We supply soldering-line equipment to subcontract electronics assemblers, whose staff still clip component leads by hand after soldering.
We need a guarded benchtop robot that clips the leads of soldered circuit boards, with two boards in work at once.

1. Volume: 100 machines a year, built to order.
2. Boards: 50 to 190 mm wide, up to 320 mm long and 1 to 2 mm thick. They lie with the leads upward and components up to 60 mm tall below. A loaded board weighs up to 5 kg. A 6 mm strip along both long edges is free of parts.
3. Change of board width: by hand, without tools.
4. Leads: soft copper up to 0.8 mm thick, standing up to 20 mm high. They must be cut to 2 mm or less above the board. Only programmed leads are cut, and neighbours may leave just one side free, in any direction.
5. Pace: 50 cuts a minute at each station, with leads 50 mm apart. Each station runs its own programme.
6. Clippings: collected at the cut. Strays must not reach guides or electrics.
7. Safety: nobody may reach a moving cutter from outside before it stops, whether through the loading opening or a door. Boards stay held after a stop.
8. Room: at most 1,400 mm wide, 1,000 mm deep and 1,150 mm high, and no more than 150 kg.
9. Supplies: 220 V single phase, 800 W, and compressed air at 6 bar.
10. Use: indoors, two shifts. Customers' own fitters must be able to change the cutter with hand tools.
11. Maker: a small special-machine builder that assembles by hand. It has no casting or moulding tools for this product and no heat treatment.

**Design reasoning**

**What the boards and leads demand**

1. **Cutting load.** A 0.8 mm lead has a section of 0.50 mm². At 220 MPa for soft copper, it needs about 110 N. A bought air nipper giving about 300 N at its tip has room for blunt edges. A spinning blade across the whole board would also cut leads that must stay.

2. **Time for one cut.** I allow 0.3 s for a 50 mm move with a quarter turn. Lifting and lowering 25 mm over uncut leads at 150 mm/s takes 0.33 s, and closing the jaws 0.2 s. That makes 0.83 s, or 72 cuts a minute. One head serving both boards would have 0.6 s a cut, so each station gets its own head.

**Two programmes under one still bridge**

3. **Tables move, the bridge stands.** A travelling bridge would give both heads the same fore-and-aft position, so the stations could not run separate programmes. Instead each table travels 280 mm in Y, and each head 400 mm in X along shared rails. At their inner limits the head covers are still 124 mm apart.

4. **Bridge.** This is a 6063-T6 extrusion 1,252 mm long, 100 high and 127 deep. Its top and bottom walls alone give I ≈ 1.5 × 10⁶ mm⁴. With both heads (140 N, estimated) at mid-span, it sags 140 × 1,200³ / (48 × 70,000 × 1.5 × 10⁶) = 0.05 mm. It stands on a shoulder milled in each column. The heads hang ahead of the columns, so the end screws hold the bridge against tipping but do not carry its weight.

5. **Belts for X and Y.** A 10 mm lead screw would turn at 3,000 rpm for 500 mm/s, where a stepper has little torque left. A 20-tooth, 5 mm pitch pulley moves 100 mm a turn and needs only 300 rpm. The motor's 2 N m on a 15.9 mm radius gives 126 N at most, and 1.2 N m running gives 75 N. A table with its fixture and a 5 kg board is about 14.6 kg, so it accelerates at 75 / 14.6 = 5.1 m/s². All four axes share motor, belt, idler and clamp. An off-centre idler stud tightens the belt.

**Getting jaws between standing leads**

6. **Turn about the jaw tips.** The open jaws' middle lies on the vertical R axis, so the nipper can approach from any bearing. But one blade stands still, and the cut falls at its edge, 25 × sin 4.5° = 2 mm off that axis. The programme must shift X and Y to suit, or the lead is pushed over. The R motor gives 0.42 N m through 20:60 teeth, about 1.2 N m after losses. A tool of 0.45 kg at 60 mm, brought to 360°/s in 0.05 s, needs about 0.2 N m. Two 6902 bearings in one bore carry the hollow spindle. A half-turn cam tells the controller which way home lies.

7. **Lean the nipper at 45°.** Laid flat, its body would hold the edges 12.5 mm above the board. Upright, the edges would run along the lead instead of across it. A slotted plate lets a fitter change the lean.

8. **Ball screw for Z.** A 12 × 10 screw and a 1.2 N m motor give 1.2 × 2π / 0.010 = 750 N before losses, against a slide of about 20 N. The screw can run back, so the motor has a 1 N m power-off brake. Two angular-contact bearings fix the screw's top, and the lower bearing slides in its block.

**Holding any width**

9. **One fixed wall, one sliding.** The front wall runs on two miniature rails and locks with four thumb screws. The ledges take boards from 10 to 213 mm wide. Their 5 mm rebates hold the board fore and aft while the table accelerates, and a stop block sets its position along X.

10. **Clamps.** On each wall a 20 mm cylinder turns a 10 mm shaft with four fingers. At 2 bar it pushes 63 N; on a 25 mm crank that is about 11 N a finger. The 63 N alone bows the 412 mm span by 0.9 mm and tilts its ends 0.4°, so the shaft runs in spherical bearings. Open fingers reach 409 mm above the bench, and the raised jaw tip is at 419 mm. Fingers and board stops are bevelled at 45° to match the jaws' lean. A finger's end stands 1.5 mm above the board; a blunt one of 5.2 mm would keep the nipper from reaching across it to leads within about 4 mm.

**Copper offcuts**

11. **Suction at the jaws.** A hood over the jaws takes the standing lead, and an ejector with a clear 4 mm bore blows the clipping into a cup behind the bridge. A 20 mm clipping 0.8 mm thick passes only bends above 20² / (8 × 3.2) = 16 mm radius. Cover strips shield the X and Y drives, the fixture plate has a scrap pocket, and grommets seal the deck.

**Hands, wiring and air**

12. **Stopping.** Each loading opening has a light curtain, and all four doors have switches. The curtains resolve 14 mm, as coarser ones let fingers further in. Below them 87 mm would be open, and a hand could pass over them below the front doors, so two folded sheets shut these gaps and overlap the curtains by 15 mm. Every stop brakes the axes under power, then removes torque after 0.1 s and closes the Z brakes. The nipper valves don't wait for that: their feed drops at once. The clamp valve stays where it was switched, so boards remain held.

13. **Services.** Head cables climb inside the columns, cross the bridge and enter drag chains. Plugs in the bridge let a head cable be changed alone. Clamp tubes follow the tables in small chains, while nipper and suction hoses hang in free loops. The four drivers of a station take 11.5 A at peak from a 14.6 A supply.

**Making 100 a year**

- Eight extruded sections of our own form the base sides, members, console, Y beds, Y covers, columns, bridge and bridge cover. Six of them bring slots or screw ports with them. The bridge uses 125 m a year.
- Rail seats and their 2 mm shoulders are milled in one set-up on the sawn bar, so the two rails of an axis are parallel.
- Saddles, bearing blocks, clamp fingers and cranks are milled from 6061-T6. Fixture walls are laser-cut, then milled where the ledges sit.
- Tray, decks, head covers and the two sheets at the curtains are laser-cut 5052-H32; all but the decks are folded.
- Spindles and clamp shafts are 42CrMo4 bar bought already tempered, as we cannot heat-treat. Their bearing seats are ground.
- Guard panels are laser-cut acrylic on 30 mm profile.
- Motors, guides, screws, nippers, valves, curtains and switches are bought.

**Assembly and service**

1. Join sides and members, then bolt on the columns over their dowels.
2. Screw down the Y beds. Two dowels 267 mm apart square each bed to the bridge.
3. Fit belts, saddles, console, tray and feet. Lay cables and hoses before closing decks and covers.
4. Lower the bridge with its drives between the columns, then fit its cover strip.
5. Add fixtures, head plates, Z slides, screw drives and tools.
6. Raise the guard, then fit curtains, the sheets below and above them, roof and doors.
7. To change a nipper, undo two M5 screws and its hoses. Its holder and nozzle move to the new one with six M3 screws. Then set the lean to 45° again, as it has no stop there.

**Check against the brief**

The changes still asked for below are not in the model that follows, and all of them hold up its release.

1. Volume: the processes suit it, but it isn't shown. Hours a machine, the section dies' cost and their least orders have to be worked out.
2. Boards: met. The widths are covered, and 320 mm lies inside the reach of both heads. A 60 mm component ends 88 mm above the fixture plate, and the clamp tubes end at 73 mm. The 5 kg weigh 49 N, on four guide blocks of 7.8 kN each. Grip from 1 to 2 mm thickness is to be tested.
3. Width change: met, with thumb screws.
4. Leads: force and 20 mm height met by calculation. With the tip 0.7 mm above the board the stub is about 1.4 mm, and 1.8 mm at the high side of its 45° cut; to be tested. But a 2 mm board of 190 × 320 mm with 5 kg spread over it sags about 1 mm (E ≈ 20 GPa), and a 1 mm board eight times as much, so at one set height the limit is **missed at the middle**, with 2.8 mm on the thick board and far more on the thin one. Z must follow the sag; how has to be worked out. Free approach from any direction: **missed beside the clamp fingers and board stops**. A lead at the 6 mm strip stands 1.9 mm from a finger's end, and reaching across it the jaws clear that end by 1.4 + 1.9 - 1.5 = 1.8 mm. But with the lead at the still blade, open jaws reach about 3 mm to that side of it and 6 mm to the other. Coming along the ledge, they strike a finger whose end is nearer than that to the lead, and coming aslant they can strike the stops at two of the board's corners. A shorter grip on the board's edge has to be worked out. It is also **missed among tall uncut leads**: the nozzle's front edge comes down about 9 mm beyond the cut, to 7 mm above the board, and would strike them. The nozzle must be set back to the nipper's side of the lead; its suction there has to be tested. Neighbours within these 3 and 6 mm beside the lead meet the open jaws too: the buyer must give the closest spacing, and the tips be narrowed to suit.
5. Pace: 72 a minute calculated between loadings; to be tested.
6. Clippings: collection is to be tested, above all of long ones in hose bends. Keeping strays off guides: **missed at the fixtures**, where the width rails lie uncovered. They need bellows, whose folded length at 50 and at 190 mm boards has to be worked out. Along each Y cover a 19.5 mm gap also leads to the Y rails and, by the sensor lead's open bush, to the electrics: it needs brush strips, and the bush a seal.
7. Safety: **missed at the front doors**. The cutting point is 354 mm behind the curtain, 0.18 s for a hand at 2 m/s, against an estimated 0.06 s of braking plus switching time. A front door is only 229 mm ahead of the cutting point, or 0.11 s, too little to rely on. A rear door is 416 mm behind it, or 0.21 s; to be tested. The front doors need switches that lock them until the jaws stand still; how these hold a leaf's free corner, and after what delay they let go, has to be worked out. Each nipper's long hose must still empty, so whether its jaws stop within the curtain's 0.18 s is to be tested. Boards stay held: met.
8. Room: met at about 1,266 × 880 × 1,012 mm, against 1,400 × 1,000 × 1,150. Mass is estimated at 118 kg, perhaps up to 143; to be weighed.
9. Supplies: the power isn't shown to suffice. Two stations at 11.5 A and 3.1 A of logic, all at 24 V, make 626 W, or about 740 W from the mains at an assumed efficiency of 85%. That leaves only 60 W of the 800, so the supplies' real efficiency has to be worked out and the draw measured. No air part needs more than 6 bar; what reaches the nippers while both ejectors blow is to be measured.
10. Use: cutter change met; two-shift life to be tested.
11. Maker: met. Nothing we make is cast, moulded or hardened.

Trade-offs I accept, but for the first:

- No wall parts the stations, so a hand in either curtain stops both. Loading one thus halts the other, and 72 cuts a minute fall below 50 once halts take 31% of the time. Whether the buyer's pace counts loading stays open; if so, a wall between the stations may be needed.
- Stopping a fully loaded table from 500 mm/s in 0.06 s would take 14.6 × 0.5 / 0.06 = 122 N. The motor's running torque gives only 75 N, which would need 0.10 s and leave nothing before the torque goes off. Heavy boards need a lower speed, so the motion cards hold the tables to 300 mm/s: they stop in 14.6 × 0.3 / 75 = 0.06 s and still move 50 mm in 0.23 s.
- Any lean other than 45° moves the tip off the R axis, and the programme must be corrected.
- Near the outer ends of X, software must keep the nipper's tail turned from the guard. Boards of 320 mm stay clear of those zones.

design.py (build123d, millimetres) builds the pieces and their assembly, and ends with product, the parts list, where each made piece names the folder of its shop programs. Its other words: bodies: what moves as one, the first standing still; joins: how the copies of a body hold; joints: a tree, each at 0 in the pose drawn; stops: copies that meet at the end of a range; loops: pins that close a linkage; couples: gears, screws, belts and cables; cables: drawn only; order: each copy with the way it comes from, and how far; show: about six seconds of the product at work; carries: the load of its use; yearly: how many are made in a year; spec: the ratings, loads, sizes and flows of such a product; drives: what moves each axis; tools: tool points with their payload. Part 1 of 6:

FILE: design.py
"""Twin-head, twin-table lead-clipping robot in its guard."""
import functools
import math
from collections import defaultdict

from build123d import *


def pm(half, middle=0):
    return (middle - half, middle + half)


def row(first, pitch, count):
    return tuple(first + pitch * k for k in range(count))


def grid(xs, ys, zs):
    xs, ys, zs = (v if isinstance(v, tuple) else (v,) for v in (xs, ys, zs))
    return [(x, y, z) for x in xs for y in ys for z in zs]


UP, DOWN, LEFT, RIGHT, FRONT, BACK = (0, 0, 1), (0, 0, -1), (-1, 0, 0), (1, 0, 0), (0, -1, 0), (0, 1, 0)
SIDES = (-1, 1)
PITCH = {3: 0.5, 4: 0.7, 5: 0.8, 6: 1, 8: 1.25, 12: 1.75}
CORE = {3: 2.5, 4: 3.3, 5: 4.2, 6: 5, 8: 6.8, 12: 10.2}
CLEAR = {3: 3.4, 4: 4.5, 5: 5.5, 6: 6.6, 8: 9}
CAP_HEAD = {3: 5.5, 4: 7, 5: 8.5, 6: 10}  # ISO 4762
BUTTON_HEAD = {3: 5.7, 4: 7.6, 5: 9.5, 6: 10.5, 8: 14}  # ISO 7380
SUNK_HEAD = 2.24  # ISO 10642, in thread diameters
CLINCH = {3: (4.2, 6.3, 1.5), 4: (5.4, 7.9, 2)}  # self-clinching nuts: hole, body, height
LEAD_IN, BRACKET_T, WASHER_T, LOCK_T = 0.3, 2, 1, 0.8
K5, NIP = 0.005, 0.3  # a ground bearing seat's oversize; a bearing stands this proud under its retainer
PIN_FIT = 0.02  # a dowel's hole is reamed so much under where it is pressed, and over where it slips
PIN_SLOT = 2  # the second dowel of a pair slips into a slot that is so much longer than wide

# Base
BASE_X, BASE_D, BASE_Z, DECK_Z, DECK_T = 600, 625, 38, 190, 2.5
SIDE_T, SIDE_WALL, SIDE_RIM, SIDE_FLOOR = 30, 2.5, 10, 12
SIDE_SLOTS = (88, 171)
SIDE_RIBS = row(46, 6, 5) + row(101, 6, 3) + row(146, 6, 3)
INNER_X = BASE_X - SIDE_T
MEMBER_W, MEMBER_T, MEMBER_WALL, MEMBER_PORT, MEMBER_TOP = 100, 30, 1.8, 35, 150
MEMBER_Y, MEMBER_RIB = (238, 505), (7, 17)
MEMBER_Z, FRONT_MEMBER_Z = MEMBER_TOP - MEMBER_T / 2, MEMBER_TOP - MEMBER_W / 2
MEMBER_BOLTS = [(MEMBER_T / 2, z) for z in pm(MEMBER_PORT, FRONT_MEMBER_Z)] + [(y, MEMBER_Z) for m in MEMBER_Y for y in pm(MEMBER_PORT, m)]
ACCESS_D = 11
FOOT_X, FOOT_Y = BASE_X - SIDE_T / 2, (50, 575)
EDGE_SCREW_X, DECK_SCREW_Y, TRAY_SCREW_Y = 580, (100, 280, 530), (130, 330, 500)
TRAY_T, TRAY_FRONT_SCREWS, TRAY_LIP, TRAY_LIP_SCREWS, MOTOR_NOTCH = 2.5, ((-400, 0, 400), -22), 22, ((-250, 0, 250), 12), 34
REAR_T, INLET_AT, FAN_AT, FAN_PITCH, AIR_IN_X, AIR_IN_Z = 2, (-70, 100), (100, 105), 71.5, 520, 150
BREAKER_AT, BREAKER_CUT, CLAMP_AIR_X, CLAMP_AIR_Z, CLAMP_AIR_NECK, REAR_UNIT_D = (-130, 100), (21.5, 44.5), 262, 90, 30, 45

# Console
CONSOLE_X, CONSOLE_CAP_T, CONSOLE_WALL, FACE_Y = 596, 4, 3, -56
SLOPE_TOP, SLOPE_FOOT = (-27, DECK_Z), (-76, 158)
CONSOLE_OUTLINE = [(0, BASE_Z, 0.5), (0, DECK_Z, 0.5), (*SLOPE_TOP, 8), (*SLOPE_FOOT, 8), (SLOPE_FOOT[0], 134, 10), (FACE_Y, 112, 22), (FACE_Y, BASE_Z, 4)]
CONSOLE_PORTS = [(-17, 183), (-6.5, 158), (-69, 146), (-6.5, 70), (-49, 45)]
CONSOLE_SCREW_X, CONSOLE_SCREW_DZ, CONSOLE_WAY_Z = (-500, -150, 150, 500), 44, 116
BUTTON_X, STOP_X, RESET_Z = (-375, -260, -145, 145, 260, 375, 490), 562, 90
ROCKER_X, SOCKET_X, ROCKER_Z, SOCKET_PITCH = 465, 184, 78, 25

# Belt axes: x runs from the motor to the idler, z rises from the rail seat
RAIL_Y, RAIL_PITCH, RAIL_H, BLOCK_TOP, BLOCK_X, BLOCK_HOLES = 29, 60, 12.5, 24, 30, 26  # 15 mm profile rail
MINI_PITCH, MINI_H, MINI_TOP, MINI_L, MINI_HOLES = 40, 10, 16, 42, (20, 25)  # 15 mm miniature rail
RAIL_EDGE, RAIL_SHOULDER_W, RAIL_SHOULDER_H = RAIL_Y + 7.5, 3, 2
CHANNEL_Y, CHANNEL_Z, WEB_T = 20.5, -20, 6
MOTOR_Z = CHANNEL_Z - WEB_T
BELT_SPAN, BELT_PITCH, BELT_W, BELT_Z, PULLEY_TEETH = 525, 5, 15, -6.2, 20
BELT_CLAMP_L, BELT_CLAMP_W, BELT_CLAMP_Z, BELT_CLAMP_STEP = 50, 19.8, -14, (11.3, 4)
BELT_SLOT, BELT_SLOT_TOP, BELT_PLATE_SCREWS = (7, 17), 1.5, pm(15)
ECCENTRIC, STUD_D, STUD_L, STUD_COLLAR_D, STUD_COLLAR, IDLER_W = 1.5, 12 + K5, 39, 14.5, 3.8, 20
CLIP_GROOVE = (11.5, 1.1)  # DIN 471, shaft 12
SADDLE_L, SADDLE_TOP, CLAMP_SCREWS = 104, 32, (pm(8), 6)
STOPPER_Y, SENSOR_X, SENSOR_Y, SENSOR_REACH = 33, 30, 5.5, 12
NEMA23, NEMA23_PITCH, NEMA23_PILOT = 56.4, 47.14, 38.1
NEMA17, NEMA17_PITCH, NEMA17_PILOT, SOCKET_OUT = 42.3, 31, 22, 2

# Y modules
STATION_X, Y_MOTOR_Y, Y_SEAT_Z, Y_HOME, Y_TRAVEL = 320, 585, 176, 395, 280
Y_RAIL_MID, Y_RAIL_L, Y_RAIL_HOLES = 255, 406, row(-180, RAIL_PITCH, 7)
Y_STOPPERS = grid(pm(Y_RAIL_L / 2 + 9, Y_RAIL_MID), STOPPER_Y, 0)
Y_COVER_W, Y_COVER_TOP, Y_COVER_PORT, Y_BED_PORT, Y_END_T = 130, 44, (59, 39), (52, 19), 3
Y_LEG_W, Y_LEG_TOP, Y_LEG_SCREWS, BED_SCREW_Y, DECK_GAP, DECK_SCREW_DX = 12, 46, (40, 74), 7, 57, 69

# Columns and bridge
COLUMN_W, COLUMN_T, COLUMN_WALL, COLUMN_Y, COLUMN_Z, COLUMN_BOLTS = 130, 30, 4, 507, 54, (-43, 0, 43)
COLUMN_FRONT, COLUMN_REAR = pm(COLUMN_W / 2, COLUMN_Y)
LOOM_DY, LOOM_Z, LOOM_D, COLUMN_PIN_DY, COLUMN_PIN_Z = 11, 108, 20, 43, 67
BRIDGE_Z, BRIDGE_H, X_SEAT_Y, BRIDGE_LIP, BRIDGE_WALL, BRIDGE_RIB = 622, 100, 475, 30, 2.5, 6.5
BRIDGE_X, BRIDGE_TOP, BRIDGE_BACK = BASE_X + COLUMN_T - COLUMN_WALL, BRIDGE_Z + BRIDGE_H / 2, X_SEAT_Y - COLUMN_REAR
BRIDGE_PORT_Y, BRIDGE_PORT_DZ, COVER_BLOCK_Y, COVER_BLOCK_T, COVER_SEAT, COVER_SCREW_DZ = (484, 519, 560), 42.5, 455, 20, 35, 15
X_MOTOR_X, X_HOME, X_TRAVEL, HEAD_X = 565, 50, 400, (-515, 500)
X_RAIL_L, X_RAIL_HOLES = 1152, row(-570, RAIL_PITCH, 20)
X_STOPPERS = [(X_MOTOR_X - X_RAIL_L / 2 - 8.5, STOPPER_Y, 0), (X_HOME + X_TRAVEL + BELT_CLAMP_L / 2 + 11, 0, CHANNEL_Z)]
WINDOW_H, MOTOR_WINDOW, HAND_WINDOW = 62, (X_MOTOR_X - 95, X_MOTOR_X + 31), pm(75)
CHAIN_PLUG_X, CHAIN_PLUG_Y, CHAIN_PLUG_SIZE, CHAIN_PLUG_HOLES = 45, 535, (36, 32, 20), 12
X_PAD_TOP, X_PADS, X_PAD_SIZE = 43, (30, 39), (16, 13)
CHAIN_Y, CHAIN_H, CHAIN_W, CHAIN_R, CHAIN_END, CHAIN_ANCHOR_X, CHAIN_HOLES = 501, 28, 50, 52, 30, 34, 7
RISER_X, RISER_Y, CHAIN_FEED_X, CUP_X, CUP_Z = 614, 517, 12, 330, BRIDGE_Z + 25
Y_CHAIN_X, Y_CHAIN_Y, Y_CHAIN_H, Y_CHAIN_W, Y_CHAIN_R, Y_CHAIN_RUN = 108, 245, 15, 26, 30, 300
Y_CHAIN_HOLE_Y, TUBE_GROMMET_D, TUBE_WAYS, LEAD_GROMMET_D = Y_CHAIN_Y + Y_CHAIN_RUN + 24, 25, row(-7.5, 5, 4), 10

# Heads: y = 0 is the head plate's front, z = 0 the cover's lower edge
HEAD_W, HEAD_H, HEAD_FRONT, HEAD_REAR, HEAD_NOTCH, HEAD_Z, SKIN, SEAM_Y = 106, 327, -104, 140, 242, 558, 1.5, -88
PLATE_T, PLATE_X = 10, HEAD_W / 2 - SKIN
HEAD_Y = X_SEAT_Y - X_PAD_TOP - PLATE_T
COVER_SCREW_Z, PLATE_TOP, PLATE_EAR = row(12, 79, 4), HEAD_NOTCH - 12, 12
EJECTOR_Y, EJECTOR_Z, EJECTOR_HOLES, EJECTOR_AXIS, EJECTOR_ENDS, EJECTOR_FEED = -28, 248, 8, (15, -26), (-76, -6), (33.5, -26, -40)
CHAIN_BRACKET_SCREWS, JUNCTION_Y = (pm(12), 178), 38
# Inside the heads
Z_TRAVEL, Z_LEAD, SPINDLE_X, SPINDLE_Y, SCREW_X, SCREW_Y = 100, 10, -16, -48, 21, -30
Z_RAIL_MID, Z_RAIL_L, Z_RAIL_HOLES, Z_BLOCKS = 109, 194, row(-80, MINI_PITCH, 5), (137, 184)
Z_STOPPER, Z_SENSOR, R_SENSOR = 214.5, (-38, 205), (-28, 106)
FOOT_BLOCK_Z, FOOT_BLOCK_T, THRUST_Z, THRUST_T, MOTOR_PLATE_Z, MOTOR_PLATE_T = 4, 12, 162, 18, 215, 8
SUPPORT_SCREW_X = (13, 35)
SUPPORT_SCREW_Z = (FOOT_BLOCK_Z + FOOT_BLOCK_T / 2, THRUST_Z + THRUST_T / 2, MOTOR_PLATE_Z + MOTOR_PLATE_T / 2)
SHOULDER_Z, COUPLING_Z, Z_RETAINER, R_RETAINER, RETAINER_T = 166, 189, 12, 15.5, 2
SLIDE_T, SHELF_Z, SHELF_T, SLIDE_SCREW_X = 8, 132, 10, pm(12, SPINDLE_X)
SLIDE_Y = -MINI_TOP - SLIDE_T
Z_FLAG = (Z_SENSOR[0], SLIDE_Y, Z_SENSOR[1] - SENSOR_REACH)
NUT_HOLES = (pm(8), pm(13.86))  # 32 bolt circle of the 12 mm ball nut
HOUSING_Z, HOUSING_H, HOUSING_LIP, HOUSING_SCREW_Z = 50, 44, 3, (8, 30)
SPACER_D, SPACER_BORE, SPACER_L = 27.9, 24, HOUSING_H - HOUSING_LIP - 14
SLEEVE_D, SLEEVE_BORE, SLEEVE_L = 19, 15.1, SPACER_L - 0.05  # shorter than the spacer by the bearings' end play
R_SPAN, R_BEARING, R_PULLEY_Z, R_BELT_Z = 36.77, -57, 110, 122.5
R_MOTOR = (SPINDLE_X + R_SPAN * math.cos(math.radians(R_BEARING)), SPINDLE_Y + R_SPAN * math.sin(math.radians(R_BEARING)))
TOOL_Z, ARM_FLOOR, SPINDLE_BORE = -36, 4, CORE[8]
SPINDLE_STEPS = [(11.98, 81), (19, 85), (15 + K5, 134), (11.98, 160)]  # diameter, up to this height
SPINDLE_THREAD, SPINDLE_TAP, SPINDLE_FLAT, SPINDLE_FLATS = 9, 20, 5.5, ((0, 10), (135, 151))
CAM_T, CAM_LOW, CAM_HIGH, R_HOME = 8, 12, 18, -90
LOOP_X, LOOP_Z, TIE_Y, TIE_Z, TIE_REACH, TIE_WAYS = -45, 65, -92, SHELF_Z + SHELF_T / 2, 7, {5: 7, 3: 11.7}  # the R cables' hanging loop

# Tools: x points away from the spindle, z = 0 is the arm's underside
TOOL_TURN, TILT, TILT_PIVOT, TILT_R = (-48, -156), 45, (57, -40), 24
ARM_H, ARM_SCREW_X, NIPPER_W, TOOL_PLATE_T = 18, (22, 40), 32, 6
TILT_Y = NIPPER_W / 2 + TOOL_PLATE_T
NIPPER_HOLES, NOZZLE_HOLES, NIPPER_TAIL, JAW_PIVOT, JAW_L, JAW_OPEN = ((-38, -12), pm(11)), (-38, -24), 37, -59, 26, 9
BLADE_T, BLADE_TANG, NIPPER_NECK = 6.9, 16, -6
NOZZLE_PORT, NOZZLE_BORE, NOZZLE_LIP = (-80, 0, 32), 4, 6
HOOD_W, HOOD_L, HOOD_TOP = 7, 14.5, 21

# Fixtures: y = 0 is the plate's front edge, or a wall's outer face; z = 0 is the plate's top
FIXTURE_W, FIXTURE_D, FIXTURE_T, FIXTURE_Y = 380, 348, 8, 15
SCRAP_POCKET, SCRAP_DEPTH, WALL_STOP = (pm(118), (228, 324)), 5, (40, 91, 0)
FIXTURE_Z, SADDLE_AT = Y_SEAT_Z + Y_LEG_TOP + FIXTURE_T, Y_MOTOR_Y - Y_HOME - FIXTURE_Y
FRONT_WALL_Y, REAR_WALL_Y, REAR_WALL_SCREWS = (98, 168), 343, (-170, -60, 60, 170)
WIDTH_RAIL_X, WIDTH_RAIL_MID, WIDTH_RAIL_L, WIDTH_RAIL_HOLES, WIDTH_STOP_Y = 135, 169, 300, row(-140, MINI_PITCH, 8), 10
WALL_W, WALL_T, WALL_H = 378, 10, 134
WALL_UPRIGHT_SLOTS, WALL_LEVEL_SLOTS = (pm(116), 100), ((-77, 0, 77), 68)
LEDGE_L, LEDGE_W, LEDGE_H, LEDGE_SCREWS, LEDGE_END_Y, LEDGE_END_Z = 396, 22, 16, (-160, -30, 30, 160), (5, 16), 7
REBATE_W, REBATE_H, BOARD_STOP_SIZE, BOARD_STOP_X, BOARD_STOP_Y, BOARD_STOP_NOSE = 5, 2, (20, 21.5, 4.5), 175, 9, 1.8
SHAFT_Y, SHAFT_Z, SHAFT_D, SHAFT_BLOCK_T, JOURNAL_D, JOURNAL_L = -16, 152, 10, 12, 8.015, 8
SWIVEL_D, SWIVEL_W, SWIVEL_BALL = 16, 5, 13  # spherical plain bearing GE 8 C, ISO 12240, on an n6 journal
SHAFT_L = LEDGE_L + 2 * SHAFT_BLOCK_T
FINGER_X, FINGER_T, CRANK_T, CRANK_R, CRANK_ANGLE, CLAMP_STROKE = (-120, -62, 62, 120), 8, 8, 25, 9, 20
FINGER_HEEL = LEDGE_W - REBATE_W - SHAFT_Y + 1.5  # the pad begins inside the rebate, and the finger arches clear over the rebate's edge
CLAMP_SPARE, CLAMP_BITE = 5, 0.5  # drawn on a 0.8 board: the stroke left in the cylinder, and until the fingers meet the bare ledge
CRANK_PIN = (-CRANK_R * math.cos(math.radians(CRANK_ANGLE)), CRANK_R * math.sin(math.radians(CRANK_ANGLE)))
CYLINDER_Y, CYLINDER_Z, CYLINDER_PORTS, CYLINDER_SCREW_X = SHAFT_Y + CRANK_PIN[0], 22, (25, 66), 21
ROD_PIN_Z = SHAFT_Z + CRANK_PIN[1] - CYLINDER_Z
WALL_BLOCK_Y, WALL_FOOT_SIZE, WALL_FOOT_T, WALL_FOOT_SCREWS, THUMB_SCREWS = -22, (84, 38, 30), 8, (pm(16), 38), (pm(32), -27)

# Guard
PROFILE, SLOT_LIP, SLOT_DEPTH, PANEL_T, ROOF_T = 30, 2.1, 8.5, 5, 4
ANCHOR_D, ANCHOR_AT, ANCHOR_IN = 11.5, 18, 4.2
GUARD_X = BASE_X + PROFILE / 2
WING_Y, HOOD_Y, REAR_Y, WING_TOP, GUARD_Z, GUARD_TOP = 5, 145, 790, 552, 202, 1005
WING_UNDER, LINTEL_Z = WING_TOP - PROFILE, GUARD_TOP - PROFILE
MID_POST_BOLTS, WING_PANEL_Z, BRACKET_HOLE, BLOCK_REACH = (300, 540), 193, 18, 11
REAR_BLOCKS = [(y, z, way) for y, way in ((REAR_Y - PROFILE, FRONT), (COLUMN_REAR + PROFILE, BACK)) for z in (249, 484, 727, 958)]
HOOD_BLOCKS = [(COLUMN_REAR, z, FRONT) for z in (765, 958)] + [(HOOD_Y + PROFILE, z, BACK) for z in (569, 765, 958)] + [(402, WING_TOP, UP)]
WING_BLOCKS = [(y, WING_UNDER, DOWN) for y in (68, 235, 385)] + [(WING_Y + PROFILE, z, BACK) for z in (230, 355)]
ROOF_D = REAR_Y - HOOD_Y
ROOF_SCREWS = grid((60, 400), pm((ROOF_D - PROFILE) / 2), ROOF_T) + grid(GUARD_X, pm(220), ROOF_T)
FLOOR_SCREWS, FLOOR_NOTCH = grid((40, 300, 560), REAR_Y - PROFILE / 2, 0) + [(GUARD_X, BASE_D + 25, 0)], (pm(10, AIR_IN_X), 708)
AIR_LINE_AT, FINGER_HOLE_X = (577, 735), 35
REGULATOR_Y, REGULATOR_Z, REGULATOR_HOLES, REGULATOR_OUT = 680, 480, 17, 42
DOOR_W, DOOR_GAP, DOOR_TOP, FRONT_DOOR_H, REAR_DOOR_H = 595, 3, 972, 415, 737
HINGE_X, HINGE_OUT, HINGE_T, HINGE_HOLES = BASE_X - DOOR_GAP / 2, 5.5, 4.5, (16.5, 15)
FRONT_HINGES, REAR_HINGES = (619, 912), (305, 912)
CATCH_X, CATCH_OUT, CATCH_HOLES, SWITCH_X, KEY_X, KEY_Z, KEY_HOLES, SWITCH_HOLES = 85, 13, 18, 228, 203, 945, 8, 10
FRONT_CATCHES = [(LINTEL_Z, DOWN)]
REAR_CATCHES = FRONT_CATCHES + [(GUARD_Z + PROFILE, UP)]  # the one on the sill holds the tall leaf's free corner
CURTAIN_Y, CURTAIN_Z, CURTAIN_H, CURTAIN_CAP, CURTAIN_PLUG_X = WING_Y + PROFILE / 2, 277, 240, 10, 31
CURTAIN_SCREWS, CURTAIN_BOLT_Z, CURTAIN_BOLT_Y = (14, pm(8)), 20, 9.5
POST_T, POST_D, POST_FOOT_W, POST_FOOT_T, POST_SCREWS, POST_FOOT_SCREWS = 15, 35, 56, 10, pm(9), (pm(20), pm(10))
DECK_BLOCK_STEP, DECK_BLOCK_LEG = MEMBER_T - CURTAIN_Y, 60
GUARD_LAP = CURTAIN_CAP + 5  # the fixed guards reach past the curtains' end caps
LOWER_GUARD_T, LOWER_GUARD_Y, LOWER_GUARD_FOOT, LOWER_GUARD_SCREWS = 2.5, 2, 25, pm(80) + pm(230) + pm(410) + pm(560)
UPPER_GUARD_T, UPPER_GUARD_Y, UPPER_GUARD_SCREWS = 3, -4.5, (40, 115)

# On the tray, for the right station
DRIVER_X, DRIVER_Y, DRIVER_HOLES = row(420, 40, 4), 370, 56
SUPPLY_AT, SUPPLY_HOLES, SUPPLY_PLATE_HOLES = (135, 440), (pm(25), pm(75)), ((0,), pm(122))
CARD_AT, CARD_HOLES = (465, 115), (pm(75), pm(45))
BOARD_AT, BOARD_SIZE, BOARD_HOLES, BOARD_T, STANDOFF = (290, 115), (90, 60), (pm(40), pm(25)), 1.6, 10
BOARD_SUPPLY, BOARD_INPUTS, BOARD_OUTPUTS = (-24, -21), (12, -21), grid(row(-26, 13, 5), 21, 0)
AIR_VALVE_X, AIR_VALVE_Y, AIR_VALVE_HOLES = row(220, 40, 3), 370, pm(14)  # clamps, suction, nipper
CLAMP_OUTLETS, CLAMP_INLET = grid(pm(6), pm(5), 30), (0, 22.5, 30)
MANIFOLD_AT, MANIFOLD_HOLES, MANIFOLD_H = (sum(AIR_VALVE_X[1:]) / 2, 470), (pm(8), (0,)), 18
DIN_Y, DIN_SCREWS, FILTER_AT, FILTER_HOLES = 110, (-140, 0, 140), (0, 560), pm(37)
CURTAIN_RELAY_X, LOGIC_X, SAFETY_X, CONTACTOR_X, LIMITER_X = 137, -92, -38, (10, 58), 102
EARTH_STUDS, EARTH_LUG_Z = [(-100, 590), (-220, 590), (-200, 131)], 4  # for the inlet, the rear panel and the console
REAR_EARTH, CONSOLE_EARTH = (-220, 0, 100), (-200, 0, 172)

# ---------------------------------------------------------------- parts list and hole table
EXTRUDED, PLATE, SHEET, STAINLESS, TURNED = "aluminium 6063-T6", "aluminium 6061-T6", "aluminium 5052-H32", "stainless steel 304", "stainless steel 303"
HARD_PLATE, SHAFTING = "aluminium 7075-T6", "alloy steel 42CrMo4"  # the bar comes tempered to 30 HRC
SILVER, BLACK, GREY, STEEL, NICKEL = "aluminium", "black anodised", "#a4a7ab paint", "stainless steel", "nickel"
CUT = Mode.SUBTRACT
PIECES, HOLE_TABLE, _holes, _threads = {}, {}, [], []


def listed(name, entry):
    """Enters a piece in the parts list and, once it is built, its holes in the hole table."""
    PIECES[name] = entry

    def wrap(make):
        @functools.cache
        @functools.wraps(make)
        def build():
            _holes.clear()
            _threads.clear()
            part = make()
            part.label, HOLE_TABLE[name] = name, list(_holes)
            if _threads:
                entry["threads"] = list(_threads)
            return part
        return build
    return wrap


def made(name, material, finish=SILVER):
    return listed(name, {"folder": name.lower().replace(" ", "_"), "material": material, "finish": finish})


def bought(name, sold_as, material, finish, grams, **more):
    return listed(name, {"bought": sold_as, "material": material, "finish": finish, "grams": grams, **more})


def standard(name, sold_as, finish=STEEL):
    return listed(name, {"bought": sold_as, "finish": finish})


# ---------------------------------------------------------------- features
def frame(at, z=UP, x=None):
    return Plane(origin=at, z_dir=z, x_dir=x).location


def block(xs, ys, zs, mode=Mode.ADD):
    with Locations((sum(xs) / 2, sum(ys) / 2, sum(zs) / 2)):
        Box(abs(xs[1] - xs[0]), abs(ys[1] - ys[0]), abs(zs[1] - zs[0]), mode=mode)


def boss(points, way, d, length, mode=Mode.ADD):
    with Locations(*[frame(p, way) for p in points]):
        Cylinder(d / 2, length, align=(Align.CENTER, Align.CENTER, Align.MIN), mode=mode)


def disc(d, z0, z1, mode=Mode.ADD, at=(0, 0)):
    boss([(*at, z0)], UP, d, z1 - z0, mode)


def hexagon(flats, z0, z1, mode=Mode.ADD):
    with BuildSketch(Plane.XY.offset(z0)) as section:
        RegularPolygon(flats / 2, 6, major_radius=False)
    extrude(section.sketch, z1 - z0, mode=mode)


def outline(corners):
    """A face through corners (u, v) or (u, v, radius)."""
    turn = sum(a[0] * b[1] - b[0] * a[1] for a, b in zip(corners, corners[1:] + corners[:1]))
    face = Face(Wire.make_polygon([c[:2] for c in (corners if turn > 0 else corners[::-1])]))
    for u, v, *radius in corners:
        if radius:
            face = face.fillet_2d(radius[0], [face.vertices().sort_by_distance((u, v, 0))[0]])
    return face


def both_halves(half):
    return half + [(-u, *rest) for u, *rest in half[::-1]]


def oblong(us, vs, radius=None):
    return [(u, v, radius) if radius else (u, v) for u, v in ((us[0], vs[0]), (us[1], vs[0]), (us[1], vs[1]), (us[0], vs[1]))]


def prism(axis, corners, span, mode=Mode.ADD):
    """Extrudes an outline along x (drawn in y, z), y (in x, z) or z (in x, y)."""
    plane, way = {"x": (Plane.YZ, RIGHT), "y": (Plane.XZ, BACK), "z": (Plane.XY, UP)}[axis]
    extrude(Pos(Vector(way) * min(span)) * (plane * outline(corners)), abs(span[1] - span[0]), dir=way, mode=mode)


def screw_ports(points, m, outside):
    with Locations(*points):
        Circle(outside / 2)
        Circle(CORE[m] / 2, mode=CUT)


def folded_angle(u, v, t):
    """Section of sheet bent once at a radius of one thickness: the heel at the origin, the legs to u and v."""
    a, b = math.copysign(t, u), math.copysign(t, v)
    return [(0, 0, 2 * t), (u, 0), (u, b), (a, b, t), (a, v), (0, v)]


def sink_holes(points, way, wall, **spec):
    tool = Solid.revolve(Face(Wire.make_polygon([(r, 0, z) for r, z in [(0, 0), *wall]])), 360, Axis.Z)
    add([tool.moved(frame(p, way)) for p in points], mode=CUT)
    _holes.extend({"at": tuple(Vector(p)), "along": tuple(Vector(way)), **spec} for p in points)


def thread(points, way, d, length, male=False, pitch=None):
    _threads.extend({"male": male, "d": d, "pitch": pitch or PITCH[d], "from": tuple(Vector(p)), "to": tuple(Vector(p) + Vector(way) * length)} for p in points)


def drill(points, way, d, depth):
    sink_holes(points, way, [(d / 2, 0), (d / 2, depth), (0, depth)], d=d, depth=depth, through=True)


def clinch_holes(points, way, m, depth):
    d = CLINCH[m][0]
    sink_holes(points, way, [(d / 2, 0), (d / 2, depth), (0, depth)], d=d, depth=depth, through=True, clinch=True)


def countersink(points, way, m, depth):
    r, top = CLEAR[m] / 2, SUNK_HEAD * m / 2
    sink_holes(points, way, [(top, 0), (r, top - r), (r, depth), (0, depth)], d=2 * r, depth=depth, through=True, sink=2 * top)


def counterbore(points, way, d, depth):
    sink_holes(points, way, [(d / 2, 0), (d / 2, depth), (0, depth)], d=d, depth=depth, through=False, flat=True)


def bore(points, way, d, depth, through=True):
    """An H7 seat with its lead-in."""
    sink_holes(points, way, [(d / 2 + LEAD_IN, 0), (d / 2, LEAD_IN), (d / 2, depth), (0, depth)], d=d, depth=depth, through=through, fit=True, sink=d + 2 * LEAD_IN)


def dowel_seats(first, second, way, d, depth):
    """A round seat for the first dowel, and for the second a slot that points at the first."""
    bore([first], way, d, depth)
    mouth = Plane(origin=second, x_dir=Vector(first) - Vector(second), z_dir=way)
    with BuildSketch(mouth) as slot:
        SlotCenterToCenter(PIN_SLOT, d)
    extrude(slot.sketch, depth, mode=CUT)
    with BuildSketch(mouth) as lead_in:
        SlotCenterToCenter(PIN_SLOT, d + 2 * LEAD_IN)
    extrude(lead_in.sketch, LEAD_IN, taper=45, mode=CUT)
    _holes.append({"at": second, "along": way, "d": d, "depth": depth, "through": True, "slot": slot.sketch.wire()})


def tap(points, way, m, depth, end="blind"):
    """A tapped hole: "blind", "through" a wall, or in an extrusion's "port"."""
    r, deep = CORE[m] / 2, depth + 3 * PITCH[m]
    foot = [(r, depth), (r, deep), (0, deep + 0.6 * r)] if end == "blind" else [(0, depth)]
    sink_holes(points, way, [(m / 2, 0), (m / 2, depth), *foot], d=2 * r, depth=depth if end == "through" else deep, through=end == "through", tap=m, tap_depth=depth)
    thread(points, way, m, depth)


def socket(points, way, d, depth, pitch=None):
    """A bought part's female thread."""
    boss(points, way, d, depth, CUT)
    thread(points, way, d, depth, pitch=pitch)


def stud(at, way, d, length, pitch=None):
    boss([at], way, d, length)
    thread([at], way, d, length, True, pitch)


def t_slot(depth):
    """Slot 8 of the 30 mm profile system, under a face at v = 0."""
    return outline(both_halves([(4.1, 1), (4.1, -SLOT_LIP), (8.25, -SLOT_LIP), (8.25, 3.2 - depth), (5.05, -depth)]))


SLOPE_WAY = Vector(0, SLOPE_FOOT[1] - SLOPE_TOP[1], SLOPE_TOP[0] - SLOPE_FOOT[0]).normalized()


def on_slope(xs):
    return grid(xs, (SLOPE_TOP[0] + SLOPE_FOOT[0]) / 2, (SLOPE_TOP[1] + SLOPE_FOOT[1]) / 2)


def saddle_screws(z):
    return [p for x, y, _ in grid(pm(BLOCK_X), pm(RAIL_Y), 0) for p in grid(pm(BLOCK_HOLES / 2, x), pm(BLOCK_HOLES / 2, y), z)]


def square(pitch, z, at=(0, 0)):
    return grid(pm(pitch / 2, at[0]), pm(pitch / 2, at[1]), z)


def shifted(values, by):
    return tuple(v + by for v in values)


# ---------------------------------------------------------------- base
def base_side(s):
    """x = 0 is the outer face; s is 1 where the inside lies to the right."""
    ledge, inner, (low, high) = DECK_Z - DECK_T, SIDE_T - SIDE_WALL, SIDE_SLOTS
    port, roof = s * (BASE_X - EDGE_SCREW_X), ledge - 5
    with BuildSketch(Plane.XZ) as section:
        add(outline([(0, BASE_Z, 1), (s * SIDE_T, BASE_Z, 1), (s * SIDE_T, ledge, 1), (s * SIDE_RIM, ledge), (s * SIDE_RIM, DECK_Z), (0, DECK_Z, 1)]))
        add(outline(oblong((s * SIDE_WALL, s * inner), (BASE_Z + SIDE_FLOOR, roof), 1)), mode=CUT)
        for z in SIDE_SLOTS:
            add(outline(oblong((s, s * 12.5), pm(roof - high, z))))  # the upper slot's housing is one with the roof
            add(outline(oblong((s, s * (inner + 1)), pm(1.25, z))))
            add(Pos(0, z) * Rot(0, 0, 90 * s) * t_slot(10), mode=CUT)
        screw_ports([(port, low), (port, high)], 4, 9)
        with Locations(*[(0, z) for z in SIDE_RIBS]):
            Rectangle(1, 2, mode=CUT)
    extrude(section.sketch, BASE_D, dir=BACK)
    inward, outward = (s, 0, 0), (-s, 0, 0)
    drill([(0, y, z) for y, z in MEMBER_BOLTS], inward, ACCESS_D, SIDE_WALL)
    drill([(s * SIDE_T, y, z) for y, z in MEMBER_BOLTS], outward, CLEAR[6], SIDE_WALL)
    drill(grid(s * SIDE_T, pm(LOOM_DY, COLUMN_Y), LOOM_Z), outward, LOOM_D, SIDE_T)  # cable way into the column
    bore(grid(0, pm(COLUMN_PIN_DY, COLUMN_Y), COLUMN_PIN_Z), inward, 6 - PIN_FIT, SIDE_T)  # the column's dowels
    tap(grid(port, DECK_SCREW_Y, ledge), DOWN, 4, 5, "through")
    tap(grid(port, TRAY_SCREW_Y, BASE_Z), UP, 4, SIDE_FLOOR, "through")
    tap(grid(port, BASE_D, SIDE_SLOTS), FRONT, 4, 12, "port")
    tap(grid(s * SIDE_T / 2, FOOT_Y, BASE_Z), UP, 12, SIDE_FLOOR, "through")


@made("Left side", EXTRUDED)
def make_left_side():
    with BuildPart() as side:
        base_side(1)
    return side.part


@made("Right side", EXTRUDED)
def make_right_side():
    with BuildPart() as side:
        base_side(-1)
    return side.part


def member_bar():
    with BuildSketch(Plane.YZ) as section:
        RectangleRounded(MEMBER_W, MEMBER_T, 1.5)
        RectangleRounded(MEMBER_W - 2 * MEMBER_WALL, MEMBER_T - 2 * MEMBER_WALL, 1, mode=CUT)
        with Locations((0, (MEMBER_T - MEMBER_RIB[1]) / 2)):
            Rectangle(*MEMBER_RIB)
        with GridLocations(MEMBER_PORT, 0, 3, 1):
            Rectangle(MEMBER_WALL, MEMBER_T)
        screw_ports(grid(pm(MEMBER_PORT), 0, 0), 6, 11)
    extrude(section.sketch, INNER_X, both=True)
    for s in SIDES:
        tap(grid(s * INNER_X, pm(MEMBER_PORT), 0), (-s, 0, 0), 6, 20, "port")


@made("Cross member", EXTRUDED)
def make_cross_member():
    with BuildPart() as member:
        member_bar()
        tap(grid(pm(BED_SCREW_Y, -STATION_X) + pm(BED_SCREW_Y, STATION_X), 0, MEMBER_T / 2), DOWN, 5, 12)
        bore(grid(pm(STATION_X), 0, MEMBER_T / 2), DOWN, 4 - PIN_FIT, 12, through=False)  # dowels square the Y beds to the bridge
    return member.part


@made("Front member", EXTRUDED)
def make_front_member():
    with BuildPart() as member:
        member_bar()
        drill(grid(CONSOLE_SCREW_X, pm(CONSOLE_SCREW_DZ), MEMBER_T / 2), DOWN, CLEAR[4], MEMBER_T)
        drill(grid(pm(ROCKER_X) + pm(SOCKET_X), FRONT_MEMBER_Z - CONSOLE_WAY_Z, MEMBER_T / 2), DOWN, LOOM_D, MEMBER_T)  # console wiring
        tap(grid(POST_FOOT_SCREWS[0], 0, MEMBER_T / 2), DOWN, 5, 12)
    return member.part


@made("Console", EXTRUDED)
def make_console():
    with BuildPart() as console:
        with BuildSketch(Plane.YZ):
            add(outline(CONSOLE_OUTLINE))
            add(outline([(-5, 43, 1), (-5, 82), (1, 82), (1, 137), (-5, 137), (-5, 187, 1), (-26.1, 187, 5), (-73, 156.4, 5), (-73, 135.2, 7), (-53, 113.2, 25), (-53, 43)]), mode=CUT)
            add(outline(oblong((-54, -49), (40, 45))))
            screw_ports(CONSOLE_PORTS, 4, 10)
        extrude(amount=CONSOLE_X, both=True)
        for s in SIDES:
            prism("y", oblong(pm(14.25, s * ROCKER_X), pm(11, ROCKER_Z), 1.6), (FACE_Y, FACE_Y + CONSOLE_WALL), CUT)  # cut-out of a 31 x 25 rocker
            prism("y", oblong(pm(10, s * SOCKET_X), pm(5.5, ROCKER_Z), 1.6), (FACE_Y, FACE_Y + CONSOLE_WALL), CUT)  # D-sub 9 cut-out
            tap(grid(pm(SOCKET_PITCH / 2, s * SOCKET_X), FACE_Y, ROCKER_Z), BACK, 3, CONSOLE_WALL, "through")
            tap([(s * CONSOLE_X, y, z) for y, z in CONSOLE_PORTS], (-s, 0, 0), 4, 14, "port")
        tap(grid(CONSOLE_SCREW_X, 0, pm(CONSOLE_SCREW_DZ, FRONT_MEMBER_Z)) + [CONSOLE_EARTH], FRONT, 4, 5, "through")
        tap(grid(*TRAY_FRONT_SCREWS, BASE_Z), UP, 4, 5, "through")
        tap(grid(LOWER_GUARD_SCREWS, CONSOLE_PORTS[0][0], DECK_Z), DOWN, 4, 7, "through")  # into the screw port, where the wall is thickest
        drill(on_slope(BUTTON_X), -SLOPE_WAY, 19.5, CONSOLE_WALL + 0.5)
        drill(on_slope(STOP_X), -SLOPE_WAY, 22.5, CONSOLE_WALL + 0.5)  # IEC 60947 22 mm hole
        drill([(0, FACE_Y, RESET_Z)], BACK, 19.5, CONSOLE_WALL)
    return console.part


def console_cap(s):
    prism("x", CONSOLE_OUTLINE, (0, s * CONSOLE_CAP_T))
    countersink([(s * CONSOLE_CAP_T, y, z) for y, z in CONSOLE_PORTS], (-s, 0, 0), 4, CONSOLE_CAP_T)


@made("Left console cap", SHEET)
def make_left_console_cap():
    with BuildPart() as cap:
        console_cap(-1)
    return cap.part


@made("Right console cap", SHEET)
def make_right_console_cap():
    with BuildPart() as cap:
        console_cap(1)
    return cap.part


def around(at, holes, z, s=1):
    return grid(shifted(holes[0], s * at[0]), shifted(holes[1], at[1]), z)


TRAY_SCREWS = grid(pm(EDGE_SCREW_X), TRAY_SCREW_Y, -TRAY_T) + grid(*TRAY_FRONT_SCREWS, -TRAY_T)
TRAY_BOLTS = [*grid(tuple(s * x for s in SIDES for x in DRIVER_X), pm(DRIVER_HOLES, DRIVER_Y), 3), *grid(DIN_SCREWS, DIN_Y, 1), *around(FILTER_AT, ((0,), FILTER_HOLES), 2),
              *(p for s in SIDES for p in around(SUPPLY_AT, SUPPLY_PLATE_HOLES, BRACKET_T, s))]
VALVE_BOLTS = grid(tuple(s * x for s in SIDES for x in AIR_VALVE_X), shifted(AIR_VALVE_HOLES, AIR_VALVE_Y), 18)
MANIFOLD_BOLTS = [p for s in SIDES for p in around(MANIFOLD_AT, MANIFOLD_HOLES, MANIFOLD_H, s)]
STANDOFFS = [p for s in SIDES for p in around(CARD_AT, CARD_HOLES, 0, s) + around(BOARD_AT, BOARD_HOLES, 0, s)]
TRAY_NUTS = {m: [(x, y, -TRAY_T) for x, y, _ in points] for m, points in ((3, VALVE_BOLTS + MANIFOLD_BOLTS + STANDOFFS), (4, TRAY_BOLTS))}
LIP_NUTS = grid(TRAY_LIP_SCREWS[0], BASE_D - TRAY_T, TRAY_LIP_SCREWS[1])


@made("Tray", SHEET)
def make_tray():
    edge, (lip, outer), front = BASE_X - SIDE_RIM, pm(MOTOR_NOTCH, STATION_X), Y_MOTOR_Y - MOTOR_NOTCH
    feet = [c for y in FOOT_Y for c in ((edge, y - 16), (INNER_X, y - 16, 4), (INNER_X, y + 16, 4), (edge, y + 16))]
    motor = [(outer, BASE_D - 6, 3), (outer, front, 4), (lip, front, 4), (lip, BASE_D - 10)]  # a Y motor drops in here and comes out at the back
    with BuildPart() as tray:
        with BuildSketch():
            add(outline(both_halves([(edge, -32, 3), *feet, (edge, BASE_D - 6, 3), *motor])))
            with Locations((0, MEMBER_Y[0])), GridLocations(40, 0, 20, 1):  # air inlets
                SlotOverall(70, 5, rotation=90, mode=CUT)
        extrude(amount=-TRAY_T)
        prism("x", [(BASE_D + u, v - TRAY_T, *r) for u, v, *r in folded_angle(-10, TRAY_LIP + TRAY_T, TRAY_T)], pm(lip))
        drill(TRAY_SCREWS, UP, CLEAR[4], TRAY_T)
        drill([(x, y, 0) for x, y in EARTH_STUDS], DOWN, 4, TRAY_T)
        drill([p for s in SIDES for p in around(SUPPLY_AT, SUPPLY_HOLES, 0, s)], DOWN, 9, TRAY_T)
        for m, points in TRAY_NUTS.items():
            clinch_holes(points, UP, m, TRAY_T)
        clinch_holes(LIP_NUTS, BACK, 4, TRAY_T)
    return tray.part


@made("Supply plate", SHEET, "bare aluminium")
def make_supply_plate():  # with it a supply is unscrewed from above
    with BuildPart() as plate:
        prism("z", oblong(pm(32), pm(SUPPLY_PLATE_HOLES[1][1] + 8), 6), (0, BRACKET_T))
        drill(grid(*SUPPLY_HOLES, 0) + grid(*SUPPLY_PLATE_HOLES, 0), UP, CLEAR[4], BRACKET_T)
    return plate.part


@made("Rear panel", SHEET, GREY)
def make_rear_panel():
    with BuildPart() as panel:
        with BuildSketch(Plane.XZ):
            add(outline(oblong(pm(BASE_X), (BASE_Z, DECK_Z - 0.5), 2)))
            with Locations(INLET_AT):
                RectangleRounded(27.5, 47.5, 2, mode=CUT)  # IEC C14 inlet with fuse and switch
            with Locations(BREAKER_AT):
                RectangleRounded(*BREAKER_CUT, 1, mode=CUT)
            with Locations(FAN_AT), GridLocations(8, 0, 8, 1):
                SlotOverall(60, 5, rotation=90, mode=CUT)
        extrude(amount=REAR_T, dir=BACK)
        drill(grid(pm(EDGE_SCREW_X), 0, SIDE_SLOTS) + grid(pm(FAN_PITCH / 2, FAN_AT[0]), 0, pm(FAN_PITCH / 2, FAN_AT[1])), BACK, CLEAR[4], REAR_T)
        drill(grid(pm(AIR_IN_X), 0, AIR_IN_Z), BACK, 22, REAR_T)
        drill(grid(pm(CLAMP_AIR_X), 0, CLAMP_AIR_Z), BACK, CLAMP_AIR_NECK + 0.5, REAR_T)
        drill(grid(TRAY_LIP_SCREWS[0], 0, BASE_Z + TRAY_LIP_SCREWS[1]), BACK, CLEAR[4], REAR_T)
        drill([REAR_EARTH], BACK, 4, REAR_T)
        clinch_holes(grid(pm(20, INLET_AT[0]), 0, INLET_AT[1]), BACK, 3, REAR_T)
    return panel.part


CURTAIN_LEAD_X = (POST_T / 2 + CURTAIN_PLUG_X, INNER_X - 12)
Y_CHAIN_NUTS = grid(pm(CHAIN_HOLES, -Y_CHAIN_X) + pm(CHAIN_HOLES, Y_CHAIN_X), Y_CHAIN_Y + Y_CHAIN_RUN, -DECK_T)


def side_deck(s):
    prism("z", oblong((s * (STATION_X + DECK_GAP), s * (BASE_X - SIDE_RIM - 0.5)), (0.5, BASE_D - 0.5), 1), (-DECK_T, 0))
    drill(grid((s * (STATION_X + DECK_SCREW_DX), s * EDGE_SCREW_X), DECK_SCREW_Y, 0), DOWN, CLEAR[4], DECK_T)
    drill([(s * CURTAIN_LEAD_X[1], CURTAIN_Y, 0)], DOWN, LEAD_GROMMET_D, DECK_T)


@made("Side deck", SHEET, GREY)
def make_side_deck():
    with BuildPart() as deck:
        side_deck(1)
    return deck.part


@made("Centre deck", SHEET, GREY)
def make_centre_deck():
    with BuildPart() as deck:
        prism("z", oblong(pm(STATION_X - DECK_GAP), (0.5, BASE_D - 0.5), 1), (-DECK_T, 0))
        drill(grid(pm(STATION_X - DECK_SCREW_DX), DECK_SCREW_Y, 0), DOWN, CLEAR[4], DECK_T)
        drill(around((0, CURTAIN_Y), POST_FOOT_SCREWS, 0), DOWN, CLEAR[5], DECK_T)
        drill(grid(pm(CURTAIN_LEAD_X[0]), CURTAIN_Y, 0), DOWN, LEAD_GROMMET_D, DECK_T)
        drill(grid(pm(Y_CHAIN_X), Y_CHAIN_HOLE_Y, 0), DOWN, TUBE_GROMMET_D, DECK_T)
        clinch_holes(Y_CHAIN_NUTS, UP, 4, DECK_T)
    return deck.part


# ---------------------------------------------------------------- belt axes
def belt_channel(width):
    """The two rail seats with the belt's channel between them."""
    return outline(both_halves([(CHANNEL_Y, CHANNEL_Z, 1), (CHANNEL_Y, 0), (width, 0), (width, -WEB_T), (CHANNEL_Y + WEB_T, -WEB_T), (CHANNEL_Y + WEB_T, MOTOR_Z)]))


def rail_shoulders(ends):
    """The rails are pushed against these; seats and shoulders are milled in one set-up."""
    for s in SIDES:
        block(ends, (s * RAIL_EDGE, s * (RAIL_EDGE + RAIL_SHOULDER_W)), (0, RAIL_SHOULDER_H))


def drive_holes(motor, way, home, stoppers):
    bore([(motor, 0, CHANNEL_Z)], DOWN, NEMA23_PILOT + 0.1, WEB_T)  # NEMA 23 pilot
    tap(square(NEMA23_PITCH, MOTOR_Z, (motor, 0)), UP, 4, 9)
    tap([(motor + way * BELT_SPAN, way * ECCENTRIC, CHANNEL_Z)], DOWN, 5, WEB_T, "through")
    tap([(motor + way * (home + SENSOR_X), way * SENSOR_Y, CHANNEL_Z)], DOWN, 3, WEB_T, "through")
    drill([(motor + way * (home + SENSOR_X + SENSOR_REACH), way * SENSOR_Y, CHANNEL_Z)], DOWN, 10, WEB_T)  # the sensor's lead
    tap([(motor + way * x, way * y, z) for x, y, z in stoppers], DOWN, 4, WEB_T, "through")


@made("Y bed", EXTRUDED)
def make_y_bed():
    ends, ledge, (port_y, port_z) = (Y_MOTOR_Y - BASE_D, Y_MOTOR_Y), DECK_Z - DECK_T - Y_SEAT_Z, Y_BED_PORT
    with BuildPart() as bed:
        with BuildSketch(Plane.YZ.offset(ends[0])):
            add(belt_channel(53))
            for s in SIDES:
                add(outline([(s * u, v) for u, v in ((52, MOTOR_Z), (55, MOTOR_Z), (55, ledge - 4), (76, ledge - 4), (76, ledge), (55, ledge), (55, port_z), (52, port_z))]))
            screw_ports(grid(pm(port_y), port_z, 0), 3, 8)
        extrude(amount=BASE_D)
        rail_shoulders(pm(Y_RAIL_L / 2, Y_RAIL_MID))
        drive_holes(0, 1, Y_HOME, Y_STOPPERS)
        tap(grid(shifted(Y_RAIL_HOLES, Y_RAIL_MID), pm(RAIL_Y), 0), DOWN, 3, WEB_T, "through")
        drill(grid(tuple(Y_MOTOR_Y - y for y in MEMBER_Y), pm(BED_SCREW_Y), CHANNEL_Z), DOWN, CLEAR[5], WEB_T)
        dowel_seats(*grid(tuple(Y_MOTOR_Y - y for y in MEMBER_Y), 0, CHANNEL_Z), DOWN, 4 + PIN_FIT, WEB_T)
        tap(grid(tuple(Y_MOTOR_Y - y for y in DECK_SCREW_Y), pm(DECK_SCREW_DX), ledge), DOWN, 4, 4, "through")
        for x, way in zip(ends, (RIGHT, LEFT)):
            tap(grid(x, pm(port_y), port_z), way, 3, 10, "port")
    return bed.part


@made("Y cover", EXTRUDED)
def make_y_cover():
    half, top, (port_y, port_z) = Y_COVER_W / 2, Y_COVER_TOP, Y_COVER_PORT
    with BuildPart() as cover:
        with BuildSketch(Plane.YZ):
            add(outline(both_halves([(half, top, 1.5), (half, top - 10.5), (half - 2.5, top - 10.5), (half - 2.5, port_z), (port_y, port_z), (port_y, top - 2)])))
            screw_ports(grid(pm(port_y), port_z, 0), 3, 8)
        extrude(amount=BASE_D / 2, both=True)
        for s in SIDES:
            tap(grid(s * BASE_D / 2, pm(port_y), port_z), (-s, 0, 0), 3, 10, "port")
    return cover.part


Y_END_SCREWS = [p for y, z in (Y_COVER_PORT, Y_BED_PORT) for p in grid(Y_END_T, pm(y), z)]

@made("Y end plate", SHEET)
def make_y_end_plate():
    with BuildPart() as plate:
        prism("x", oblong(pm(Y_COVER_W / 2), (DECK_Z - Y_SEAT_Z + 0.2, Y_COVER_TOP), 1.5), (0, Y_END_T))
        drill(Y_END_SCREWS, LEFT, CLEAR[3], Y_END_T)
    return plate.part


@made("Y saddle", PLATE)
def make_y_saddle():
    x, y = Y_LEG_SCREWS
    inner, outer = pm(Y_LEG_W / 2, y)
    with BuildPart() as saddle:
        prism("x", both_halves([(outer, BLOCK_TOP), (outer, Y_LEG_TOP), (inner, Y_LEG_TOP), (inner, SADDLE_TOP)]), pm(SADDLE_L / 2))
        drill(saddle_screws(SADDLE_TOP) + grid(*CLAMP_SCREWS, SADDLE_TOP), DOWN, CLEAR[4], SADDLE_TOP - BLOCK_TOP)
        tap(grid(pm(x), pm(y), Y_LEG_TOP), DOWN, 5, 10)
    return saddle.part


@made("X saddle", PLATE)
def make_x_saddle():
    pads = grid(pm(X_PADS[0]), pm(X_PADS[1]), X_PAD_TOP)
    with BuildPart() as saddle:
        prism("z", oblong(pm(SADDLE_L / 2), pm(X_PADS[1] + 7), 2), (BLOCK_TOP, SADDLE_TOP))
        for x, y, z in pads:  # they reach past the cover strip
            prism("z", oblong(pm(X_PAD_SIZE[0] / 2, x), pm(X_PAD_SIZE[1] / 2, y), 2), (SADDLE_TOP, z))
        drill(saddle_screws(SADDLE_TOP) + grid(*CLAMP_SCREWS, SADDLE_TOP), DOWN, CLEAR[4], SADDLE_TOP - BLOCK_TOP)
        tap(pads, DOWN, 5, 12)
    return saddle.part


@made("Belt clamp", PLATE)
def make_belt_clamp():  # the toothed plate is screwed solid to it; the outer leg only keeps the belt in those teeth
    (near, far), (waist, step) = BELT_SLOT, BELT_CLAMP_STEP
    with BuildPart() as clamp:
        prism("x", [(0, BELT_CLAMP_Z), (BELT_CLAMP_W, BELT_CLAMP_Z), (BELT_CLAMP_W, step), (waist, step), (waist, BLOCK_TOP), (0, BLOCK_TOP)], pm(BELT_CLAMP_L / 2))
        block(pm(BELT_CLAMP_L / 2), (near, far), (BELT_CLAMP_Z, BELT_SLOT_TOP), CUT)
        tap(grid(*CLAMP_SCREWS, BLOCK_TOP), DOWN, 4, 10)
        drill(grid(BELT_PLATE_SCREWS, 0, BELT_Z), BACK, CLEAR[4], near)
    return clamp.part


@made("Idler stud", TURNED, STEEL)
def make_idler_stud():  # turned about its off-centre screw, it tightens the belt
    r, collar, root, low = STUD_D / 2, STUD_COLLAR_D / 2, CLIP_GROOVE[0] / 2, STUD_COLLAR + IDLER_W
    with BuildPart() as idler_stud:
        with BuildSketch(Plane.XZ):
            add(outline([(0, 0), (collar, 0), (collar, STUD_COLLAR), (r, STUD_COLLAR), (r, low), (root, low), (root, low + CLIP_GROOVE[1]), (r, low + CLIP_GROOVE[1]),
                         (r, STUD_L - LEAD_IN), (r - LEAD_IN, STUD_L), (0, STUD_L)]))
        revolve(axis=Axis.Z)
        drill([(0, ECCENTRIC, STUD_L)], DOWN, CLEAR[5], STUD_L)
        drill([(0, -r, STUD_L - 4)], BACK, 3, r)  # for a tommy bar, above the rails
    return idler_stud.part


# ---------------------------------------------------------------- columns and bridge
BRIDGE_SCREWS = [(y, z) for y in (COVER_BLOCK_Y, *BRIDGE_PORT_Y) for z in pm(BRIDGE_PORT_DZ, BRIDGE_Z) if (y, z < BRIDGE_Z) != (BRIDGE_PORT_Y[1], True)]
COLUMN_BRACKETS = ((PROFILE / 2, WING_UNDER), (PROFILE / 2 + PANEL_T, WING_PANEL_Z))


def column(s):
    """x = 0 is the face on the base; s is 1 where the outside lies to the right."""
    half, skin = COLUMN_W / 2, COLUMN_T - COLUMN_WALL
    with BuildSketch(Plane.XY.offset(COLUMN_Z)) as section:
        add(outline(oblong((0, s * COLUMN_T), pm(half), 2)))
        for span in ((6 - half, -25), (-22.5, 22.5), (25, half - 6)):
            add(outline(oblong((s * COLUMN_WALL, s * skin), span, 1)), mode=CUT)
        with Locations(*grid(s * COLUMN_T, pm(33), 0)):
            Rectangle(1, 1.5, mode=CUT)
    extrude(section.sketch, BRIDGE_TOP - COLUMN_Z)
    block((0, s * skin), pm(half), (BRIDGE_TOP - BRIDGE_H, BRIDGE_TOP), CUT)  # the bridge stands on this shoulder
    outward, inward = (s, 0, 0), (-s, 0, 0)
    drill(grid(s * COLUMN_T, COLUMN_BOLTS, SIDE_SLOTS), inward, ACCESS_D, COLUMN_WALL)
    drill(grid(0, COLUMN_BOLTS, SIDE_SLOTS), outward, CLEAR[6], COLUMN_WALL)
    drill(grid(0, pm(LOOM_DY), LOOM_Z), outward, LOOM_D + 1, COLUMN_WALL + 1)  # the side's cable bushes reach through
    dowel_seats(*grid(0, pm(COLUMN_PIN_DY), COLUMN_PIN_Z), outward, 6 + PIN_FIT, COLUMN_WALL)  # dowels hold it upright
    countersink([(s * COLUMN_T, y - COLUMN_Y, z) for y, z in BRIDGE_SCREWS], inward, 4, COLUMN_WALL)
    tap(grid(s * PROFILE / 2, half, MID_POST_BOLTS), FRONT, 6, 6, "through")
    tap([(s * x, -half, z - BRACKET_HOLE) for x, z in COLUMN_BRACKETS], BACK, 5, 6, "through")


@made("Left column", EXTRUDED)
def make_left_column():
    with BuildPart() as upright:
        column(-1)
    return upright.part


@made("Right column", EXTRUDED)
def make_right_column():
    with BuildPart() as upright:
        column(1)
    return upright.part


@made("Bridge", EXTRUDED)
def make_bridge():
    half, inner, chain = BRIDGE_H / 2, BRIDGE_H / 2 - BRIDGE_WALL, X_SEAT_Y - CHAIN_Y
    ports = [(z - BRIDGE_Z, X_SEAT_Y - y) for y, z in BRIDGE_SCREWS if y != COVER_BLOCK_Y]
    with BuildPart() as bridge:
        with BuildSketch(Plane.YZ):
            add(outline(both_halves([(half, BRIDGE_BACK, 2), (half, BRIDGE_LIP, 1), (inner, BRIDGE_LIP, 1), (inner, BRIDGE_BACK + BRIDGE_WALL, 1)])))
            add(belt_channel(inner + 1))
            with Locations(*[(math.copysign(inner - 2, u), v) for u, v in ports]):
                Rectangle(5, 8)
            screw_ports(ports, 4, 8)
            for v in pm(CHAIN_HOLES, chain):  # ribs for the chains' and scrap cups' screws
                add(outline(oblong((half - BRIDGE_RIB, half), pm(4, v))))
            add(outline(oblong(pm(4, CUP_Z - BRIDGE_Z), (BRIDGE_BACK, BRIDGE_BACK + BRIDGE_RIB))))
        extrude(amount=BRIDGE_X, both=True)
        rail_shoulders(pm(X_RAIL_L / 2))
        tap(grid(X_RAIL_HOLES, pm(RAIL_Y), 0), DOWN, 3, WEB_T, "through")
        for span in (MOTOR_WINDOW, HAND_WINDOW, [-x for x in MOTOR_WINDOW]):  # a hand reaches the motors' and the chains' plugs
            prism("z", oblong(span, pm(WINDOW_H / 2), 5.5), (BRIDGE_BACK, BRIDGE_BACK + BRIDGE_RIB), CUT)
        for s in SIDES:
            drive_holes(s * X_MOTOR_X, -s, X_HOME, X_STOPPERS)
            tap([(s * BRIDGE_X, u, v) for u, v in ports], (-s, 0, 0), 4, 14, "port")
            drill([(s * RISER_X, -half, X_SEAT_Y - RISER_Y)], BACK, LOOM_D, BRIDGE_WALL)  # cable ways
            drill([(s * CHAIN_FEED_X, half, chain)], FRONT, LOOM_D, BRIDGE_RIB)
            drill(grid(pm(CHAIN_PLUG_HOLES, s * CHAIN_PLUG_X), -half, X_SEAT_Y - CHAIN_PLUG_Y), BACK, CLEAR[3], BRIDGE_WALL)
            tap(grid(s * CHAIN_ANCHOR_X, half, pm(CHAIN_HOLES, chain)), FRONT, 4, BRIDGE_RIB, "through")
            tap(grid(pm(18, s * CUP_X), CUP_Z - BRIDGE_Z, BRIDGE_BACK), UP, 4, BRIDGE_RIB, "through")
    return bridge.part


@made("Cover block", PLATE)
def make_cover_block():
    with BuildPart() as cover_block:
        block(pm(COVER_BLOCK_T / 2), pm(BRIDGE_H / 2 - BRIDGE_WALL - 0.5), (COVER_SEAT - 30, COVER_SEAT))
        tap(grid(COVER_BLOCK_T / 2, pm(BRIDGE_PORT_DZ), X_SEAT_Y - COVER_BLOCK_Y), LEFT, 4, COVER_BLOCK_T, "through")
        tap(grid(0, pm(COVER_SCREW_DZ), COVER_SEAT), DOWN, 4, 10)
    return cover_block.part
